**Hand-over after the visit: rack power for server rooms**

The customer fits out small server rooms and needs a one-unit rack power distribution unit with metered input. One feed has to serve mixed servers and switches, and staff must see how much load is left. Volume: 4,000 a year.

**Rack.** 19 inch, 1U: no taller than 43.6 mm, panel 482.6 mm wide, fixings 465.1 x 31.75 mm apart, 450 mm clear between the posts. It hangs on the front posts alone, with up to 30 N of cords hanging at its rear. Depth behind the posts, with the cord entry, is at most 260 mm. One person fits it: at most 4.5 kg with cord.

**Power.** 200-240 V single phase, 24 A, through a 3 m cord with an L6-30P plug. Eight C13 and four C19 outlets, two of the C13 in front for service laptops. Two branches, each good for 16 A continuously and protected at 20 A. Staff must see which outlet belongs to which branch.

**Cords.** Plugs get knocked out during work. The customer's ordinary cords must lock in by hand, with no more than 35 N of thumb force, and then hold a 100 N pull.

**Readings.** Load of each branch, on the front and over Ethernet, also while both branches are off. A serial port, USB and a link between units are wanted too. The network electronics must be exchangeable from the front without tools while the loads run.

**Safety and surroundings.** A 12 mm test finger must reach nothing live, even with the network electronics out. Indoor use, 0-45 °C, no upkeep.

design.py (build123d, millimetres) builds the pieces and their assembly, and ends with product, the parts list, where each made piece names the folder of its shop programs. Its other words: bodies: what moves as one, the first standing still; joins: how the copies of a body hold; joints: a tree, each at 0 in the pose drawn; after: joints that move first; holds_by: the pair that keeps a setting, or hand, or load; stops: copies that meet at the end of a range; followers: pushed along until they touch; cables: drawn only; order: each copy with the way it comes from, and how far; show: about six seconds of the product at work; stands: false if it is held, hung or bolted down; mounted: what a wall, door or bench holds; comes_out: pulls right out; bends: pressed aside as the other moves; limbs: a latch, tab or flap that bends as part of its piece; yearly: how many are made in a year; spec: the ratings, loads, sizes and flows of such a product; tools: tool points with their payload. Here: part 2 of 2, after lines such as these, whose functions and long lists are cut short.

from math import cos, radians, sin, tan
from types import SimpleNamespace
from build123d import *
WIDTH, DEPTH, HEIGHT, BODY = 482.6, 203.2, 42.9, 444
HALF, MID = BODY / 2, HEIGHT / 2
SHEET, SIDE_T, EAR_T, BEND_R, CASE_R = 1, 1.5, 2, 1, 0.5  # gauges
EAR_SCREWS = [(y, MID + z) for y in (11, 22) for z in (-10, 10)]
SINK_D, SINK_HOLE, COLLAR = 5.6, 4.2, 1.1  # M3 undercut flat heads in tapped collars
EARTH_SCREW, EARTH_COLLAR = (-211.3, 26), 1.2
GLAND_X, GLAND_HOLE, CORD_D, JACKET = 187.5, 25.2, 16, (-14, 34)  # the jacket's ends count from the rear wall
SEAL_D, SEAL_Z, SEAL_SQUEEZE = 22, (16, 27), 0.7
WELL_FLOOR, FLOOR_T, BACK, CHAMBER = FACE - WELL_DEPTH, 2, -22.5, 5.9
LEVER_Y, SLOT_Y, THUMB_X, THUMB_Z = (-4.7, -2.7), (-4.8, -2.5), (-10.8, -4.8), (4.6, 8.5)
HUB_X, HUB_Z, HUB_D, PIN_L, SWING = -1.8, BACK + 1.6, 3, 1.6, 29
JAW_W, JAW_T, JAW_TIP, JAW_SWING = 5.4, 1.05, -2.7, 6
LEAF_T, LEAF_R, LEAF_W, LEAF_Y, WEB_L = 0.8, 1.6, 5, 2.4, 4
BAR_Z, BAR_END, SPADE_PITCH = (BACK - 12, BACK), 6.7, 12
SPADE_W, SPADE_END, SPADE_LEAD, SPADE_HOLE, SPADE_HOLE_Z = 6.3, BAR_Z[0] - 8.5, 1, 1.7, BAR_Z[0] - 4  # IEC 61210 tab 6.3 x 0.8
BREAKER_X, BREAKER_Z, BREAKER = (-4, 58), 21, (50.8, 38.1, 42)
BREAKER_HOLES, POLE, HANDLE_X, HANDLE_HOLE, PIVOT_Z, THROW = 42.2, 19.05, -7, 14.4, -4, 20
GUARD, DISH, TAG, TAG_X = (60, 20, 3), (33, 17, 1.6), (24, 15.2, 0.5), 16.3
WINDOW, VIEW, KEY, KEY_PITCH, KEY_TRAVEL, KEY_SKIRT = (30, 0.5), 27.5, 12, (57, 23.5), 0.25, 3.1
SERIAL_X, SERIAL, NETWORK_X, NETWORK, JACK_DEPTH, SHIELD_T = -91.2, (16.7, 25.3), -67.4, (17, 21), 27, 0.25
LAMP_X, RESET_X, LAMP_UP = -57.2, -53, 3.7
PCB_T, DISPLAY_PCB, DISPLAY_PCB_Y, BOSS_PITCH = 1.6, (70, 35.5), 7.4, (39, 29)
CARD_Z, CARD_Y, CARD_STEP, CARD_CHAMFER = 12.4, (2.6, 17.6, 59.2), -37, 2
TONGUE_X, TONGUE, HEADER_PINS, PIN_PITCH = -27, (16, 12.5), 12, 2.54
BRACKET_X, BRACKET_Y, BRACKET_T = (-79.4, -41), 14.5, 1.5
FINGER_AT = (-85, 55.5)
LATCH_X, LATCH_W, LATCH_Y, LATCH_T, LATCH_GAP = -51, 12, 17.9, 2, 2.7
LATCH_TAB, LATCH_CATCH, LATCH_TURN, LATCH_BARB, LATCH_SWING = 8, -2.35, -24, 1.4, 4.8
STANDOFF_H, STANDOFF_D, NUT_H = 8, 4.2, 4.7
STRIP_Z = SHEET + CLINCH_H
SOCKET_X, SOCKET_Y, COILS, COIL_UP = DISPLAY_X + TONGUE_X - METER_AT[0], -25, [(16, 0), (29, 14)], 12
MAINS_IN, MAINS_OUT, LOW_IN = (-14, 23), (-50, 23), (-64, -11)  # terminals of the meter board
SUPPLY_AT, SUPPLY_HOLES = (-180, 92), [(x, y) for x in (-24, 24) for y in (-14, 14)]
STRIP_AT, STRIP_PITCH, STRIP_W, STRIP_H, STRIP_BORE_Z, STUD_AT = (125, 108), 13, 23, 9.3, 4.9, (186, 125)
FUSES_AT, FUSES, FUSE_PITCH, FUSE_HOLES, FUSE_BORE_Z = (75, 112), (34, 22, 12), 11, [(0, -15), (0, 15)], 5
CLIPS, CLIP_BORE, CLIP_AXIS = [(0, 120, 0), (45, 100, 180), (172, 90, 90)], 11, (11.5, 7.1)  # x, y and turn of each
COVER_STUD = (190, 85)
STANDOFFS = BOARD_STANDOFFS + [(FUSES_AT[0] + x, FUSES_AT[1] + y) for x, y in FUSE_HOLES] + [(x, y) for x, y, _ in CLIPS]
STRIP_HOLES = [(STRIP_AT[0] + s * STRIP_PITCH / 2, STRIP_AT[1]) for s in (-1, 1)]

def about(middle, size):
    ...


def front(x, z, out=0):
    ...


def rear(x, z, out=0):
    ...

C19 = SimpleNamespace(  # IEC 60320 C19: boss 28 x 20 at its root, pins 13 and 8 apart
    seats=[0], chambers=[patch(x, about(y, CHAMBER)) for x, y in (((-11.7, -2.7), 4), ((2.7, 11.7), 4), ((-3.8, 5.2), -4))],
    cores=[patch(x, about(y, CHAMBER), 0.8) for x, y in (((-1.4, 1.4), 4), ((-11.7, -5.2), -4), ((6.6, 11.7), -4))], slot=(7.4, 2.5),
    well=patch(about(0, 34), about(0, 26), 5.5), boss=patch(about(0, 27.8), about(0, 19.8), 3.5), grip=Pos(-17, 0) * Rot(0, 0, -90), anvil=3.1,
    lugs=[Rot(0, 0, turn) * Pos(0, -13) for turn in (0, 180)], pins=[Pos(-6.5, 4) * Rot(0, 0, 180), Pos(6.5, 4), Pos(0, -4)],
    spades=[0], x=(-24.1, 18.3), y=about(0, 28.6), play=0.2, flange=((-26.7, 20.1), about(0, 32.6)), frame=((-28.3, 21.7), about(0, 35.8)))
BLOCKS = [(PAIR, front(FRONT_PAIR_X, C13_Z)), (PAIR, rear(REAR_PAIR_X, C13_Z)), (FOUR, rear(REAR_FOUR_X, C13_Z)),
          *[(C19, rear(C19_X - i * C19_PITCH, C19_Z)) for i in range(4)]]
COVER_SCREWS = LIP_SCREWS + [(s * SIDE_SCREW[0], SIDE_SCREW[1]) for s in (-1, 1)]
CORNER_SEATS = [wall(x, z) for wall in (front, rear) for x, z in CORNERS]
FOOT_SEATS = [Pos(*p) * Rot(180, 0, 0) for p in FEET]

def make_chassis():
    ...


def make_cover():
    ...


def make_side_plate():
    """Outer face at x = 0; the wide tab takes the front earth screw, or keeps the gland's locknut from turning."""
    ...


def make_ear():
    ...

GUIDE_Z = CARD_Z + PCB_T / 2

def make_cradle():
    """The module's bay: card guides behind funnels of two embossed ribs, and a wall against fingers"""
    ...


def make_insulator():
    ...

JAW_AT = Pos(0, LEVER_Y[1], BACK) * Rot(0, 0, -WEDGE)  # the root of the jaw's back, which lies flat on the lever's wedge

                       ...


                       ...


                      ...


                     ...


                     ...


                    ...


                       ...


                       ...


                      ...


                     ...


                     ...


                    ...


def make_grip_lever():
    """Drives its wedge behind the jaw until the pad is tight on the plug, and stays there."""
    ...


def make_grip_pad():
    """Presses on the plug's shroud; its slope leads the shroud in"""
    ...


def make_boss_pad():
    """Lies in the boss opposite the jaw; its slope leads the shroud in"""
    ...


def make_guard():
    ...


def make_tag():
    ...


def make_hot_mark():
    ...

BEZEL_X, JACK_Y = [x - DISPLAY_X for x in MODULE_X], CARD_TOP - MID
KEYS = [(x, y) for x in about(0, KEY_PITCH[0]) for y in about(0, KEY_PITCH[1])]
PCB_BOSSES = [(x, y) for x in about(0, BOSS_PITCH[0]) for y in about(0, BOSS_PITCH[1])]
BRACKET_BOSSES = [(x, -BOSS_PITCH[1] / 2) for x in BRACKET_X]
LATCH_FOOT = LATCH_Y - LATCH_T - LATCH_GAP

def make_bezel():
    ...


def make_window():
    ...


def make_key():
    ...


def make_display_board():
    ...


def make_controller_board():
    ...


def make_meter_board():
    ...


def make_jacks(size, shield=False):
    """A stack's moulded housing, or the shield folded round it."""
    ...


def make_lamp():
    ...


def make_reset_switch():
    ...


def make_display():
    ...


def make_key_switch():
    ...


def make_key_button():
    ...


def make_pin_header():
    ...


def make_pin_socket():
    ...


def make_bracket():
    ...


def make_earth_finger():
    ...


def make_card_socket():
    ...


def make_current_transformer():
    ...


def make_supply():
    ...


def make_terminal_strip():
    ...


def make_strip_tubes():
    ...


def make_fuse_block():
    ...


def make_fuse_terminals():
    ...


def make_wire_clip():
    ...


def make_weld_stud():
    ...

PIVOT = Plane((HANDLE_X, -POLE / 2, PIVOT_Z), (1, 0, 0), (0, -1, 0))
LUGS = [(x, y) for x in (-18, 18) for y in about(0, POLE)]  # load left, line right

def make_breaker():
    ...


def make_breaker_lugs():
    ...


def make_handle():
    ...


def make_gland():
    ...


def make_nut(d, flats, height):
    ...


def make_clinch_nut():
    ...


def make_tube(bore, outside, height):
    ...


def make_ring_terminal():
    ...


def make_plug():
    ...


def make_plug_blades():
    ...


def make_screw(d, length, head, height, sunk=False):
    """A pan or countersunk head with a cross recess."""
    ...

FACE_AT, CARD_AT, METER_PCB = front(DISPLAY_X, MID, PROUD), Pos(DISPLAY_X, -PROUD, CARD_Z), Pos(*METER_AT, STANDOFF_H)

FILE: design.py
PCB_FRONT, HEADER_AT = FACE_AT * Pos(0, 0, -DISPLAY_PCB_Y), CARD_AT * Pos(0, CARD_Y[1], PCB_T + PIN_PITCH / 2)
SERIAL_AT, NETWORK_AT = (FACE_AT * Pos(x, JACK_Y, 0.3) for x in (SERIAL_X, NETWORK_X))
BREAKERS, GUARDS = [front(x, BREAKER_Z) for x in BREAKER_X], [front(x, BREAKER_Z - POLE / 2) for x in BREAKER_X]
EARS = [Pos(-HALF, 0, MID) * Rot(0, 180, 0), Pos(HALF, 0, MID)]

SEATS = [(i, kind, Pos(x, 0)) for i, (kind, _) in enumerate(BLOCKS) for x in kind.seats]
GRIPS = [BLOCKS[i][1] * seat * kind.grip for i, kind, seat in SEATS]
RESTS = [at * Pos(0, kind.anvil) for at, (_, kind, _) in zip(GRIPS, SEATS)]
MARKS = [front(-45.5, MID - 2), rear(213.5, MID - 2)]  # between module and breakers, and beside the gland
BARS = [at * pin for kind, at in BLOCKS for pin in kind.pins]
NUT_Z = [SHEET + 1 + i * NUT_H + rings for i, rings in enumerate((0, 2, 5))]  # each on a toothed washer: over the floor, the cord's earth, the other two
UNDER_COVER = Pos(*COVER_STUD, HEIGHT - SHEET) * Rot(180, 0, 0)
RINGS = [*[Pos(*STUD_AT, z + NUT_H) * Rot(0, 0, turn) for z, turn in ((NUT_Z[0], -90), (NUT_Z[1], 170), (NUT_Z[1] + 1, 235))],
         UNDER_COVER * Pos(0, 0, 1 + NUT_H) * Rot(0, 0, 90)]  # from the cord, to the outlets, and the two ends of the cover's lead
FUSE_BLOCK, WIRE_CLIPS = Pos(*FUSES_AT, STANDOFF_H), [Pos(x, y, STANDOFF_H) * Rot(0, 0, turn) for x, y, turn in CLIPS]
PLUG_AT = Pos(20, 275, 19) * Rot(0, 90, 0)  # the cord is 3 m long and drawn short

if __name__ == "__main__":
    side, ear, clip, guard, tag = make_side_plate(), make_ear(), make_wire_clip(), make_guard(), make_tag()
    pair = make_pair_block(), make_pair_cap(), make_pair_frame(), make_pair_bar()
    c19 = make_c19_block(), make_c19_cap(), make_c19_frame(), make_contact()
    four_bar, key, switch, button, bracket = make_four_bar(), make_key(), make_key_switch(), make_key_button(), make_bracket()
    breaker, lugs, handle, coil, ring = make_breaker(), make_breaker_lugs(), make_handle(), make_current_transformer(), make_ring_terminal()
    case_screw, ear_screw, guard_screw = *[make_screw(3, length, SINK_D, 0.7, True) for length in (4, 5)], make_screw(3, 8, 6.72, 1.86, True)
    pan_screw, strip_screw, tapping = make_screw(3, 6, 5.6, 2.4), make_screw(4, 12, 8, 3.1), make_screw(2.2, 6.5, 4.2, 1.8)
    standoff, clinch_nut, nut = make_tube(3, STANDOFF_D, STANDOFF_H), make_clinch_nut(), make_nut(5, 8, NUT_H)
    washer, lever, pad = make_tube(5.3, 10, 1), make_grip_lever(), make_grip_pad()
    rest, mark = make_boss_pad(), make_hot_mark()
    assembly = Compound(children=[
        make_chassis(),  # Chassis-1
        Pos(0, 0, HEIGHT - SHEET) * make_cover(),  # Cover-1
        *[Pos(s * HALF, DEPTH / 2) * Rot(0, 0, 90 + s * 90) * side for s in (-1, 1)],  # Side plate
        *[at * ear for at in EARS],  # Ear
        make_cradle(),  # Cradle-1
        Pos(0, 0, SHEET) * make_insulator(),  # Insulator-1
        *[at * case_screw for at in CORNER_SEATS + FOOT_SEATS],  # Case screw
        *[Pos(x, y, HEIGHT) * case_screw for x, y in COVER_SCREWS],  # Case screw
        *[at * Pos(EAR_T, y, z - MID) * Rot(0, 90, 0) * ear_screw for at in EARS for y, z in EAR_SCREWS],  # Ear screw
        *[at * pair[0] for _, at in BLOCKS[:2]],  # C13 pair block
        *[at * pair[1] for _, at in BLOCKS[:2]],  # C13 pair cap
        *[at * pair[2] for _, at in BLOCKS[:2]],  # C13 pair frame
        BLOCKS[2][1] * make_four_block(),  # C13 four block-1
        BLOCKS[2][1] * make_four_cap(),  # C13 four cap-1
        BLOCKS[2][1] * make_four_frame(),  # C13 four frame-1
        *[at * c19[0] for _, at in BLOCKS[3:]],  # C19 block
        *[at * c19[1] for _, at in BLOCKS[3:]],  # C19 cap
        *[at * c19[2] for _, at in BLOCKS[3:5]],  # C19 frame A
        *[at * c19[2] for _, at in BLOCKS[5:]],  # C19 frame B
        *[at * lever for at in GRIPS],  # Grip lever
        *[at * pad for at in GRIPS],  # Grip pad
        *[at * rest for at in RESTS],  # Boss pad
        *[at * pair[3] for at in BARS[:6]],  # C13 pair bus bar
        *[at * four_bar for at in BARS[6:9]],  # C13 four bus bar
        *[at * c19[3] for at in BARS[9:]],  # Contact
        *[at * breaker for at in BREAKERS],  # Breaker
        *[at * lugs for at in BREAKERS],  # Breaker terminals
        *[at * handle for at in BREAKERS],  # Breaker handle
        *[at * guard for at in GUARDS],  # Breaker guard
        GUARDS[0] * Pos(TAG_X, 0, GUARD[2] - TAG[2]) * tag,  # Branch tag A-1
        GUARDS[1] * Pos(TAG_X, 0, GUARD[2] - TAG[2]) * tag,  # Branch tag B-1
        *[at * mark for at in MARKS],  # Hot mark
        *[at * Pos(x, POLE / 2) * pan_screw for at in BREAKERS for x in about(0, BREAKER_HOLES)],  # Breaker screw
        *[at * Pos(x, 0, GUARD[2] - TAG[2] * (x > 0)) * guard_screw for at in GUARDS for x in about(0, BREAKER_HOLES)],  # Guard screw
        FACE_AT * make_bezel(),  # Module bezel-1
        FACE_AT * Pos(0, 0, -WINDOW[1]) * make_window(),  # Window-1
        PCB_FRONT * Pos(0, 0, -PCB_T) * make_display_board(),  # Display board-1
        PCB_FRONT * make_display(),  # Display-1
        *[PCB_FRONT * Pos(*p) * switch for p in KEYS],  # Key switch
        *[PCB_FRONT * Pos(*p) * button for p in KEYS],  # Key button
        *[PCB_FRONT * Pos(*p, 7) * key for p in KEYS],  # Key
        *[PCB_FRONT * Pos(*p, -PCB_T) * Rot(180, 0, 0) * tapping for p in PCB_BOSSES],  # Bezel screw
        *[PCB_FRONT * Pos(*p, -BRACKET_T) * Rot(180, 0, 0) * tapping for p in BRACKET_BOSSES],  # Bezel screw
        *[CARD_AT * Pos(x, 0) * bracket for x in BRACKET_X],  # Board bracket
        CARD_AT * make_controller_board(),  # Controller board-1
        HEADER_AT * make_pin_header(),  # Pin header-1
        HEADER_AT * make_pin_socket(),  # Pin socket-1
        SERIAL_AT * make_jacks(SERIAL),  # Serial jacks-1
        SERIAL_AT * make_jacks(SERIAL, True),  # Serial shield-1
        NETWORK_AT * make_jacks(NETWORK),  # Network jacks-1
        NETWORK_AT * make_jacks(NETWORK, True),  # Network shield-1
        FACE_AT * Pos(LAMP_X, JACK_Y + LAMP_UP) * make_lamp(),  # Status lamp-1
        FACE_AT * Pos(RESET_X, JACK_Y + LAMP_UP) * make_reset_switch(),  # Reset switch-1
        CARD_AT * Pos(*FINGER_AT, PCB_T) * make_earth_finger(),  # Earth finger-1
        *[CARD_AT * Pos(x, BRACKET_Y, PCB_T) * pan_screw for x in BRACKET_X],  # Board screw
        *[Pos(*p, STANDOFF_H + PCB_T) * pan_screw for p in STANDOFFS],  # Board screw
        *[Pos(*p) * standoff for p in STANDOFFS],  # Standoff
        METER_PCB * make_meter_board(),  # Meter board-1
        METER_PCB * Pos(SOCKET_X, SOCKET_Y, GUIDE_Z - STANDOFF_H) * make_card_socket(),  # Card socket-1
        *[METER_PCB * Pos(*p, PCB_T) * coil for p in COILS],  # Current transformer
        Pos(*SUPPLY_AT, STANDOFF_H) * make_supply(),  # Power supply-1
        *[Pos(*p, SHEET) * clinch_nut for p in STRIP_HOLES],  # Strip nut
        Pos(*STRIP_AT, STRIP_Z) * make_terminal_strip(),  # Terminal strip-1
        Pos(*STRIP_AT, STRIP_Z) * make_strip_tubes(),  # Terminal tubes-1
        *[Pos(*p, STRIP_Z + STRIP_H) * strip_screw for p in STRIP_HOLES],  # Strip screw
        FUSE_BLOCK * make_fuse_block(),  # Fuse block-1
        FUSE_BLOCK * make_fuse_terminals(),  # Fuse terminals-1
        *[at * clip for at in WIRE_CLIPS],  # Wire clip
        Pos(*STUD_AT) * make_tube(0, 5, 25),  # Earth stud-1
        UNDER_COVER * make_weld_stud(),  # Cover earth stud-1
        *[at * washer for at in (Pos(*STUD_AT, SHEET), front(*EARTH_SCREW), UNDER_COVER * Pos(0, 0, 2 + NUT_H))],  # Toothed washer
        *[Pos(*STUD_AT, z - 1) * washer for z in NUT_Z[1:]],  # Toothed washer
        *[at * ring for at in RINGS],  # Earth ring terminal
        *[Pos(*STUD_AT, z) * nut for z in NUT_Z],  # Earth nut
        *[UNDER_COVER * Pos(0, 0, z) * nut for z in (1, 3 + NUT_H)],  # Earth nut
        front(*EARTH_SCREW, 1) * make_screw(5, 8, 9.5, 3.7),  # Earth screw-1
        rear(GLAND_X, MID) * make_gland(),  # Cable gland-1
        rear(GLAND_X, MID, SEAL_Z[0]) * make_tube(CORD_D - 2 * SEAL_SQUEEZE, SEAL_D, SEAL_Z[1] - SEAL_Z[0]),  # Gland seal-1
        rear(GLAND_X, MID, -SHEET - 6) * Rot(0, 0, 30) * make_nut(25, 32, 6),  # Gland locknut-1
        rear(GLAND_X, MID, JACKET[0]) * make_tube(0, CORD_D, JACKET[1] - JACKET[0]),  # Cord end-1
        PLUG_AT * make_plug(),  # Mains plug-1
        PLUG_AT * make_plug_blades(),  # Plug blades-1
    ])


# ---- Wiring
# Ends are crimped in sleeved receptacles (piggyback where two share a tab), plugs and ferrules that are not drawn
def wire(d, colour, *points):
    """A cable through points; it leaves and arrives along its first and last stretch."""
    p = [Vector(q) for q in points]
    ways = [p[1] - p[0], *[(b - a).normalized() + (c - b).normalized() for a, b, c in zip(p, p[1:], p[2:])], p[-1] - p[-2]]
    return {"d": d, "finish": f"{colour} plastic", "through": [["case", list(q), list(way.normalized())] for q, way in zip(p, ways)]}


def end(at, way, straight=10):
    """A terminal, and the point straight before it."""
    return [Vector(at), Vector(at) + Vector(way) * straight]

def pole(i, side, x=0, z=0):
    return end((STRIP_AT[0] + (i - 1) * STRIP_PITCH + x, STRIP_AT[1] + side * (STRIP_W / 2 - 3), STRIP_Z + STRIP_BORE_Z + z), (0, side, 0))


def lug(breaker, i):
    return end((BREAKERS[breaker] * Pos(*LUGS[i], -SHEET - BREAKER[2] - 10)).position, (0, 1, 0), RECEPTACLE)


def bar(block, i, side):
    """Conductors: line 1, line 2, earth; side: the left or right tab, or side of a single tab."""
    at, way = BARS[3 * block + i] * Pos(0, -LEAF_Y, SPADE_END), 1 if block == 0 else -1
    return end(at.position + Vector(side * (BRANCH if BLOCKS[block][0] is C19 else SPADE_PITCH) / 2, 0, 0), (0, way, 0), RECEPTACLE)


def fuse(i, side):
    return end((FUSE_BLOCK * Pos(side * (FUSES[0] / 2 - 3), FUSE_PITCH * (i - 0.5), FUSE_BORE_Z)).position, (side, 0, 0), 8)


def through_clip(i, hour, way=1):
    """A place round the clip's bore, or its middle."""
    at = WIRE_CLIPS[i] * Pos(0, *CLIP_AXIS) * (Pos() if hour is None else Rot(-30 * hour, 0, 0) * Pos(0, 0, 3.5))
    return [(at * Pos(x * way, 0)).position for x in (-8, 8)]


def on_meter(at, dx=0, dy=0, way=(0, 1, 0)):
    return end((METER_PCB * Pos(at[0] + dx, at[1] + dy, PCB_T + 4)).position, way, 8)


def on_supply(side, y):
    return end((SUPPLY_AT[0] + side * 24, SUPPLY_AT[1] + y, STANDOFF_H + 10), (0, 0, 1), 8)


def through_coil(i):
    return [(METER_PCB * Pos(COILS[i][0], COILS[i][1] + y, PCB_T + COIL_UP)).position for y in (-7, 7)]


def link(d, colour, start, finish, *between):
    return wire(d, colour, *start, *between, *finish[::-1])


def barrel(i):
    return [(RINGS[i] * Pos(x, 0, 2.8)).position for x in (12, 22)]


def jumper(colour, i, start, finish):
    """From one block to the next on its left."""
    a, b = bar(start, i, -1), bar(finish, i, 1)
    return link(BRANCH, colour, a, b, (a[1] + b[1]) / 2 - Vector(0, 3, 0))


CORE, BRANCH, TAP, LEAD, COLOURS = 4, 3.2, 2.4, 1.8, ("black", "red")  # 10, 12, 16 and 20 AWG
RECEPTACLE, JACKET_END = 15, Vector(GLAND_X, DEPTH + JACKET[0], MID)

CABLES = [wire(CORD_D, "black", *end((GLAND_X, DEPTH + JACKET[1], MID), (0, 1, 0), 6), (GLAND_X - 22, 272, 14), (112, 275, 19), (PLUG_AT * Pos(0, 0, 75)).position),
          link(CORE, "black", end(JACKET_END + (-3.5, 0, 2), (0, -1, 0), 14), pole(0, 1), (168, 146, 35), (122, 136, 33)),
          link(CORE, "red", end(JACKET_END + (0, 0, -3.5), (0, -1, 0), 18), pole(1, 1), (170, 148, 6), (136, 137, 6)),
          link(CORE, "green", end(JACKET_END + (3.5, 0, 2), (0, -1, 0), 14), barrel(0), (207, 145, 18), (209, 103, 12), (198, 93, 10)),  # has the most slack, so it parts last
          link(CORE, "green", barrel(1), pole(2, 1, 0, -0.5), (148, 133, 12)),
          link(BRANCH, "green", barrel(2), barrel(3), (180, 75, 20), (205, 55, 14), (203, 38, 24), (190, 45, 32)),  # long enough to lift the cover aside
          link(BRANCH, "green", pole(2, -1), bar(0, 2, -1)),
          link(BRANCH, "green", pole(2, 1, 0, 1), bar(1, 2, 1)),
          *[jumper("green", 2, block, block + 1) for block in range(1, 6)]]
for i, colour in enumerate(COLOURS):
    level = 12 + 19 * i
    CABLES += [link(BRANCH, colour, pole(i, -1, -1), lug(0, 2 + i), *through_clip(1, 6 - 6 * i), (20, 82, level)),
               link(BRANCH, colour, pole(i, -1, 1), lug(1, 2 + i), (95, 78, level - 4 + 4 * i)),
               link(BRANCH, colour, lug(0, i), bar(4, i, -1), *([(-30, 90, 35), (-60, 124, 35), (-86, 134, 31)] if i else
                                                                [(-32, 77, 17), (-52, 77, 21), *through_coil(0), (-60, 118, 24), (-76, 134, 26)])),
               link(BRANCH, colour, bar(4, i, 1), bar(3, i, -1), (-60 - 8 * i, 140, 27 - 6 * i)),
               link(BRANCH, colour, bar(3, i, 1), bar(1, i, -1), *through_clip(0, 2 + 2 * i), (105, 137, 27 - 17 * i)),
               link(BRANCH, colour, bar(1, i, 1), bar(0, i, 1), (156, 128, 27 - 20 * i), *through_clip(2, 6 * i, -1)),
               link(BRANCH, colour, lug(1, i), bar(2, i, 1), *([(46, 100, 34), (56, 128, 26)] if i else
                                                               [(28, 80, 7), (-25, 90, 18), (-43, 92, 21), *through_coil(1), (-36, 126, 21), *through_clip(0, 0), (48, 134, 28)])),
               link(BRANCH, colour, bar(2, i, -1), bar(5, i, 1), *through_clip(0, 6 if i else None, -1), *[(x, 135, 14 - 5 * i) for x in (-35, -115)]),
               jumper(colour, i, 5, 6),
               link(TAP, colour, pole(i, 1, -1.5, 1), fuse(i, 1), *[(112, 131, 7)] * i),
               link(LEAD, colour, fuse(i, -1), on_meter(MAINS_IN, 7.5 * i - 3.75, 4), *through_clip(0, 8 + 2 * i, -1), (-70, 129 + 2 * i, 13 + 4 * i)),
               link(LEAD, colour, on_meter(MAINS_OUT, 3.75 - 7.5 * i, 4), on_supply(-1, 4 - 8 * i), (-150, 130 - 3 * i, 22), (-198, 112, 32 + 3 * i)),
               link(LEAD, colour, on_supply(1, 8 * i - 4), on_meter(LOW_IN, 0, 2.5 * i - 1.25, (0, 0, 1)))]


# ---- The product
def copies(name, last, first=1):
    return [f"{name}-{i}" for i in range(first, last + 1)]


def made(folder, material, finish):
    return {"folder": folder, "material": material, "finish": finish}


def bought(name, material, finish, grams, **more):
    return {"bought": name, "material": material, "finish": finish, "grams": grams, **more}


def thread(d, pitch, start, finish, male=False, x=0, y=0):
    return {"male": male, "d": d, "pitch": pitch, "from": [x, y, start], "to": [x, y, finish]}


def put(names, way=None, travel=50, **more):
    return {"put": [names] if isinstance(names, str) else names, **({"from": way, "travel": travel} if way else {}), **more}


def place(at, *point):
    return list((at * Pos(*point)).position)


def heading(at, *way):
    return list((at * Pos(*way)).position - at.position)


PAINT, BLACK, YELLOW, BLUE = "#38393d paint", "#2c2d31 plastic", "#e6dc62 plastic", "#5b93dc plastic"
FORE, AFT, ABOVE, BELOW = [0, -1, 0], [0, 1, 0], [0, 0, 1], [0, 0, -1]
BLOCK_NAMES = [*copies("C13 pair block", 2), "C13 four block-1", *copies("C19 block", 4)]
CAP_NAMES = [name.replace("block", "cap") for name in BLOCK_NAMES]
FRAME_NAMES = [*copies("C13 pair frame", 2), "C13 four frame-1", *copies("C19 frame A", 2), *copies("C19 frame B", 2)]
BAR_NAMES = copies("C13 pair bus bar", 6) + copies("C13 four bus bar", 3) + copies("Contact", 12)
STANDOFF_NAMES, STRIP_NUTS = [*copies("Standoff", len(STANDOFFS)), "Earth stud-1"], copies("Strip nut", 2)
OUTLETS = [(n, i) for n, (i, _, _) in enumerate(SEATS, 1)]  # each outlet's number and its block
ON_CARD = ["Serial jacks-1", "Serial shield-1", "Network jacks-1", "Network shield-1", "Status lamp-1", "Reset switch-1", "Pin header-1", "Earth finger-1"]
BREAKER_UNIT, SWITCH_UNIT = "hydraulic-magnetic circuit breaker, 2 poles, 240 V 20 A", "key switch with snap dome, 6 x 6 x 7, surface mount, 1.6 N, 12 V 50 mA"
STRIP_UNIT, GLAND_UNIT = "screw terminal block, three ways of 10 mm2, 450 V 57 A", "nylon strain-relief cable gland M25 for a 16 mm cord"
SERIAL_UNIT, NETWORK_UNIT = "shielded RJ45 jack, 2 x 1 stacked", "shielded RJ45 jack with magnetics over USB-A socket"
PLUG_UNIT, FUSE_UNIT = "NEMA mains plug L6-30P, 250 V 30 A", "fuse block, two poles, with ceramic fuses 5 x 20, T1A H 250 V, breaking 1500 A"


def outlet_steps(i):
    (inward, outward), own = (AFT, FORE) if i == 0 else (FORE, AFT), [n for n, block in OUTLETS if block == i]
    cap = [put(CAP_NAMES[i]), put(copies("Grip pad", own[-1], own[0]), heading(GRIPS[own[0] - 1], 0, 1), 10), put(BAR_NAMES[3 * i:3 * i + 3], outward)]
    outlet = [put(BLOCK_NAMES[i]), put(copies("Boss pad", own[-1], own[0]), outward), put(copies("Grip lever", own[-1], own[0]), inward), put(f"@cap {i + 1}", inward), put(FRAME_NAMES[i], inward)]
    return [{"group": f"cap {i + 1}", "steps": cap}, {"group": f"outlet {i + 1}", "steps": outlet}, put(f"@outlet {i + 1}", outward)]


product = {
    "name": "1U metered-input rack PDU",
    "yearly": 4000,
    "pieces": {
        "Chassis": made("chassis", "steel HC340LA", PAINT),
        "Cover": made("cover", "steel DC01", PAINT),
        "Side plate": made("side_plate", "steel DC01", PAINT),
        "Ear": made("ear", "steel DC01", PAINT),
        "Cradle": made("cradle", "galvanised steel DX51D", "zinc steel"),
        "Insulator": made("insulator", "PC V0", "white plastic"),
        **{f"{name} {part}": made(f"{folder}_{part}", "PA6 V0", BLACK)
           for name, folder in (("C13 pair", "pair"), ("C13 four", "four"), ("C19", "c19")) for part in ("block", "cap")},
        "C13 pair frame": made("pair_frame", "PA6 V0", YELLOW),
        "C13 four frame": made("four_frame", "PA6 V0", BLUE),
        "C19 frame A": made("c19_frame", "PA6 V0", YELLOW),
        "C19 frame B": made("c19_frame", "PA6 V0", BLUE),
        "Grip lever": made("grip_lever", "PC V0", "white plastic"),
        "Grip pad": made("grip_pad", "rubber CR", "black rubber"),
        "Boss pad": made("boss_pad", "rubber CR", "black rubber"),
        "Contact": made("contact", "brass C260", "tin"),
        "C13 pair bus bar": made("pair_bar", "brass C260", "tin"),
        "C13 four bus bar": made("four_bar", "brass C260", "tin"),
        "Breaker guard": made("guard", "PC-ABS V0", BLACK),
        "Branch tag A": made("tag", "PC", YELLOW),
        "Branch tag B": made("tag", "PC", BLUE),
        "Hot mark": made("hot_mark", "PC", "#f5a800 plastic"),
        "Module bezel": made("bezel", "PC-ABS V0", "#35343b plastic"),
        "Window": made("window", "PC", "clear"),
        "Key": made("key", "PC-ABS V0", "#6db2ea plastic"),
        "Display board": made("display_board", "FR4", "green circuit board"),
        "Controller board": made("controller_board", "FR4", "green circuit board"),
        "Meter board": made("meter_board", "FR4", "green circuit board"),
        "Breaker": bought(BREAKER_UNIT, "bakelite", "black plastic", 120,
                          threads=[thread(3, 0.5, -SHEET, -8, False, x, y) for x in about(0, BREAKER_HOLES) for y in about(0, POLE)]),
        "Breaker terminals": bought(BREAKER_UNIT, "brass", "tin", 1.7),
        "Breaker handle": bought(BREAKER_UNIT, "pa6", "black plastic", 1),
        "Display": bought("pixel LCD 128 x 128 with LED backlight, 3.3 V 0.1 W", "glass", "#2f7ff0 plastic", 8),
        "Key switch": bought(SWITCH_UNIT, "pa6", "black plastic", 0.25),
        "Key button": bought(SWITCH_UNIT, "pom", "grey plastic", 0.06),
        "Serial jacks": bought(SERIAL_UNIT, "pbt", "black plastic", 8),
        "Serial shield": bought(SERIAL_UNIT, "brass", "nickel", 4),
        "Network jacks": bought(NETWORK_UNIT, "pbt", "black plastic", 9),
        "Network shield": bought(NETWORK_UNIT, "brass", "nickel", 4),
        "Status lamp": bought("right-angle LED indicator 1.6 mm, 2 V 5 mA", "pc", "white plastic", 0.1),
        "Reset switch": bought("right-angle tactile switch 4.5 x 4.5", "pa6", "black plastic", 0.2),  # body and button as one piece
        "Pin header": bought("pin header 1 x 12, 2.54 mm, right angle", "brass", "black plastic", 1),
        "Pin socket": bought("pin socket 1 x 12, 2.54 mm, surface mount", "pbt", "black plastic", 1),
        "Board bracket": bought("circuit board angle bracket, tapped M3", "brass", "nickel", 1.3, threads=[thread(3, 0.5, 0, -BRACKET_T, y=BRACKET_Y)]),
        "Earth finger": bought("EMI spring finger, surface mount, side contact, 3 wide", "stainless spring steel 301", "tin", 0.06, flexible=True),
        "Card socket": bought("card edge connector 2 x 6, 2.54 mm, right angle", "pbt", "black plastic", 3),
        "Current transformer": bought("current transformer 30 A, 2000:1, board mount", "pbt", "black plastic", 9),
        "Power supply": bought("open frame power supply 100-240 V to 5 V, 2 A, 10 W", "circuit board", "green circuit board", 28),
        "Terminal strip": bought(STRIP_UNIT, "pa6", "white plastic", 9),
        "Terminal tubes": bought(STRIP_UNIT, "brass", "brass", 10.8),
        "Fuse block": bought(FUSE_UNIT, "pa6", "grey plastic", 12),
        "Fuse terminals": bought(FUSE_UNIT, "brass", "brass", 1.8),
        "Wire clip": bought("nylon P-clip 11 mm, 10 wide, M3", "pa6", "white plastic", 1),
        "Cover earth stud": bought("weld stud M5 x 15, ISO 13918 PT, steel 4.8, copper plated", "mild steel S235", "copper plated steel", 2.3,
                                   threads=[thread(5, 0.8, 1, 15, True)]),
        "Cable gland": bought(GLAND_UNIT, "pa6", "black plastic", 19, threads=[thread(25, 1.5, 0, -9, True)]),
        "Gland seal": bought(GLAND_UNIT, "rubber NBR", "black rubber", 2.5),
        "Gland locknut": bought(GLAND_UNIT, "pa6", "black plastic", 3, threads=[thread(25, 1.5, 0, 6)]),
        "Cord end": bought("mains cord SJT 10/3, 300 V, 3 m: the length that the gland grips", "pvc", "black plastic", 17),
        "Mains plug": bought(PLUG_UNIT, "pvc", "black plastic", 90),
        "Plug blades": bought(PLUG_UNIT, "brass", "brass", 9),
        "Earth ring terminal": bought("crimp ring terminal M5, bare, 4-6 mm2", "copper", "tin", 1.4),
        "Toothed washer": bought("toothed lock washer M5", "steel", "zinc steel", 0.4),  # drawn without its teeth
        **{name: bought(f"countersunk undercut screw M3x{length}, cross recess", "steel", "blackened steel", 0.3, threads=[thread(3, 0.5, -0.7, -length, True)])
           for name, length in (("Case screw", 4), ("Ear screw", 5))},
        "Breaker screw": {"bought": "ISO7045 M3x6", "finish": "blackened steel"},
        "Guard screw": {"bought": "ISO10642 M3x8", "finish": "blackened steel"},
        **{name: {"bought": size} for name, size in (
            ("Board screw", "ISO7045 M3x6"), ("Bezel screw", "TAPPING 2.2x6.5"), ("Strip screw", "ISO7045 M4x12"), ("Earth screw", "ISO7045 M5x8"),
            ("Standoff", "STANDOFF M3x8"), ("Strip nut", "CLINCH M4"), ("Earth stud", "STUD M5x25"), ("Earth nut", "ISO4032 M5"))}},
    "bodies": {
        "case": ["Chassis-1"],
        "module": ["Module bezel-1", "Window-1", "Display board-1", "Display-1", "Pin socket-1", "Controller board-1", *ON_CARD,
                   *copies("Key switch", 4), *copies("Bezel screw", 6), *copies("Board bracket", 2), *copies("Board screw", 2)],
        **{f"key {n}": [f"Key-{n}", f"Key button-{n}"] for n in range(1, 5)},
        **{f"handle {n}": [f"Breaker handle-{n}"] for n in (1, 2)},
        **{f"lever {n}": [f"Grip lever-{n}"] for n, _ in OUTLETS}},
    "joins": [
        # Clinched: the sheet flows into a groove under a knurled head, drawn plain
        *[[name, "Chassis-1", "press"] for name in STANDOFF_NAMES + STRIP_NUTS],
        ["Cover earth stud-1", "Cover-1", "weld"],  # by capacitor discharge, which leaves no mark outside
        # Ultrasonic welds; their shear joints' ridges are not drawn
        *[[cap, block, "weld"] for cap, block in zip(CAP_NAMES, BLOCK_NAMES)],
        *[[f"Grip pad-{n}", CAP_NAMES[i], "glue"] for n, i in OUTLETS],
        *[[f"Boss pad-{n}", BLOCK_NAMES[i], "glue"] for n, i in OUTLETS],
        *[[frame, block, "snap"] for frame, block in zip(FRAME_NAMES, BLOCK_NAMES)],
        *[[block, "Chassis-1", "snap"] for block in BLOCK_NAMES],
        ["Insulator-1", "Chassis-1", "glue"], ["Window-1", "Module bezel-1", "glue"],
        ["Branch tag A-1", "Breaker guard-1", "glue"], ["Branch tag B-1", "Breaker guard-2", "glue"],
        *[[name, "Chassis-1", "glue"] for name in copies("Hot mark", 2)],
        *[[name, "Display board-1", "solder"] for name in ("Display-1", "Pin socket-1", *copies("Key switch", 4))],  # the display is taped down, its tail soldered
        *[[name, "Controller board-1", "solder"] for name in ON_CARD],
        *[[name, "Meter board-1", "solder"] for name in ("Card socket-1", *copies("Current transformer", 2))],
        ["Pin header-1", "Pin socket-1", "press"],  # plugged into sprung contacts
        ["Cord end-1", "Gland seal-1", "clamp"],
        *[[f"Key-{n}", f"Key button-{n}", "press"] for n in range(1, 5)]],
    "joints": [
        {"name": "swap", "type": "slide", "on": "case", "moves": "module", "at": place(FACE_AT), "axis": FORE, "range": [0, 75], "comes_out": True,
         "after": {"latch": LATCH_SWING}, "holds_by": ["Module bezel-1", "Chassis-1"]},
        *[{"name": f"press {n}", "type": "slide", "on": "module", "moves": f"key {n}", "at": place(FACE_AT, *p), "axis": AFT, "range": [0, KEY_TRAVEL]}
          for n, p in enumerate(KEYS, 1)],
        *[{"name": f"breaker {n}", "type": "hinge", "on": "case", "moves": f"handle {n}", "at": place(at, *PIVOT.origin), "axis": BELOW,
           "range": [0, 2 * THROW], "holds_by": [f"Breaker handle-{n}", f"Breaker-{n}"]} for n, at in enumerate(BREAKERS, 1)],
        *[{"name": f"grip {n}", "type": "hinge", "on": "case", "moves": f"lever {n}", "at": place(at, HUB_X, LEVER_Y[0], HUB_Z), "axis": heading(at, 0, 1),
           "range": [0, SWING], "holds_by": [f"Grip lever-{n}", CAP_NAMES[i]]} for (n, i), at in zip(OUTLETS, GRIPS)]],
    "limbs": [
        {"name": "latch", "of": "Module bezel-1", "range": [0, LATCH_SWING], "axis": [1, 0, 0],
         "box": [[LATCH_X - LATCH_W / 2 - 0.2, LATCH_FOOT + LATCH_GAP / 2, LATCH_TURN + 1], [LATCH_X + LATCH_W / 2 + 0.2, MID, LATCH_TAB + 1]],
         "at": place(FACE_AT, LATCH_X, LATCH_Y - LATCH_T / 2, LATCH_TURN + 1)},
        *[{"name": f"jaw {n}", "of": CAP_NAMES[i], "box": [place(at, -JAW_W / 2 - 0.5, LEVER_Y[0], BACK + 0.1), place(at, JAW_W / 2 + 0.5, 0, 0)],
           "at": place(BLOCKS[i][1] * at * JAW_AT, 0, JAW_T / 2), "axis": heading(BLOCKS[i][1] * at * JAW_AT, -1, 0), "range": [0, JAW_SWING], "with": [f"Grip pad-{n}"]}
          for n, (i, at) in enumerate([(i, seat * kind.grip) for i, kind, seat in SEATS], 1)]],
    "followers": [{"joint": f"jaw {n}", "between": [f"jaw {n}", f"Grip lever-{n}"], "toward": -1} for n, _ in OUTLETS],
    "stops": [*[{"joint": f"grip {n}", "at": at, "between": [f"Grip lever-{n}", BLOCK_NAMES[i]]} for n, i in OUTLETS for at in (0, SWING)],
              *[{"joint": f"breaker {n}", "at": at, "between": [f"Breaker handle-{n}", f"Breaker-{n}"]} for n in (1, 2) for at in (0, 2 * THROW)]],
    "bends": [["Earth finger-1", "Cradle-1"]],
    "cables": CABLES,
    "order": [
        put("Chassis-1"), put(STANDOFF_NAMES, BELOW), put(STRIP_NUTS, ABOVE), put("Insulator-1", ABOVE),
        *[step for i in range(len(BLOCKS)) for step in outlet_steps(i)],
        *[put([f"Breaker-{n}", f"Breaker terminals-{n}", f"Breaker handle-{n}"], path=[[0, 36, 0], [0, 0, 60]]) for n in (1, 2)],
        put(copies("Breaker screw", 4), FORE), put(copies("Breaker guard", 2), FORE), put(copies("Guard screw", 4), FORE),
        put(["Branch tag A-1", "Branch tag B-1"], FORE), put("Hot mark-1", FORE), put("Hot mark-2", AFT),
        put("Cradle-1", [-1, 0, 0], 190), put(copies("Case screw", 10, 9), BELOW),
        {"group": "meter", "steps": [put("Meter board-1"), put(["Card socket-1", *copies("Current transformer", 2)], ABOVE)]},
        put("@meter", ABOVE), put("Power supply-1", ABOVE), put(["Fuse block-1", "Fuse terminals-1"], ABOVE), put(copies("Wire clip", 3), ABOVE),
        put(copies("Board screw", 2 + len(STANDOFFS), 3), ABOVE),
        put(["Terminal strip-1", "Terminal tubes-1"], ABOVE), put(copies("Strip screw", 2), ABOVE),
        put("Side plate-1", [-1, 0, 0]), put("Side plate-2", [1, 0, 0]), put(copies("Case screw", 4), FORE), put(copies("Case screw", 8, 5), AFT),
        put("Gland locknut-1", FORE, 20), put(["Cable gland-1", "Gland seal-1"], AFT), put("Cord end-1", AFT, 60), put(["Mains plug-1", "Plug blades-1"], ABOVE),
        *[put(name, ABOVE) for name in ("Toothed washer-1", "Earth nut-1", "Earth ring terminal-1", "Toothed washer-4", "Earth nut-2",
                                        *copies("Earth ring terminal", 3, 2), "Toothed washer-5", "Earth nut-3")],
        {"group": "cover", "steps": [put("Cover-1"), *[put(name, BELOW) for name in ("Cover earth stud-1", "Earth nut-4", "Earth ring terminal-4", "Toothed washer-3", "Earth nut-5")]]},
        put("Toothed washer-2", FORE), put("Earth screw-1", FORE), put("@cover", ABOVE), put(copies("Case screw", 16, 11), ABOVE),
        put("Ear-1", [-1, 0, 0]), put(copies("Ear screw", 4), [-1, 0, 0]), put("Ear-2", [1, 0, 0]), put(copies("Ear screw", 8, 5), [1, 0, 0]),
        {"group": "panel", "steps": [put("Display board-1"), put("Display-1", FORE), put("Pin socket-1", AFT),
                                     *[put([f"Key switch-{n}", f"Key button-{n}"], FORE) for n in range(1, 5)], put(copies("Key", 4), FORE)]},
        {"group": "card", "steps": [put("Controller board-1"), put(ON_CARD[4:], ABOVE), put(ON_CARD[:2], ABOVE), put(ON_CARD[2:4], ABOVE)]},
        {"group": "module", "steps": [put("Module bezel-1"), put("Window-1", FORE), put("@panel", AFT), put(copies("Board bracket", 2), AFT),
                                      put(copies("Bezel screw", 6), AFT), put("@card", AFT), put(copies("Board screw", 2), ABOVE)]},
        put("@module", FORE, 80)],

    "show": [{"light": True, "move": {"grip 1": SWING, "grip 2": SWING}, "seconds": 1},
             {"move": {"press 1": KEY_TRAVEL}, "seconds": 0.3}, {"move": {"press 1": 0, "breaker 2": 2 * THROW}, "seconds": 0.6},
             {"move": {"breaker 2": 0}, "seconds": 0.6}, {"move": {"latch": LATCH_SWING}, "seconds": 0.3},
             {"light": False, "move": {"swap": 55}, "seconds": 1.3}, {"move": {"swap": 0}, "seconds": 1.2},
             {"light": True, "move": {"latch": 0}, "seconds": 0.7}],
    "stands": False, "mounted": ["Ear-1", "Ear-2"],
    "spec": {"volts": 240, "watts": 5760, "ip": 20, "size": [WIDTH, None, HEIGHT], "grams": 3000,  # without the cord
             "mates": [["Ear-1", "rack 19 1U"], ["C13 pair block-1", "C13"], ["C19 block-1", "C19"], ["Network jacks-1", "RJ45 jack"]],
             "swap": {"pull": FORE, "grip": "Module bezel-1", "release": "latch", "tools": False},
             "loads": [{"on": "C19 block-2", "newtons": 100, "way": FORE}, {"on": "C13 four block-1", "newtons": 100, "way": AFT}],  # a plug pushed in, a locked cord pulled
             "amps": {name: 20 for name in (BAR_NAMES[0], BAR_NAMES[6], BAR_NAMES[9])},
             # The terminal tubes include the earth pole, and only the boards' mains ends are live
             "live": {name: 240 for name in (*[b for k, b in enumerate(BAR_NAMES) if k % 3 < 2], *copies("Breaker terminals", 2), "Fuse terminals-1",
                                             "Terminal tubes-1", "Meter board-1", "Power supply-1")}}}
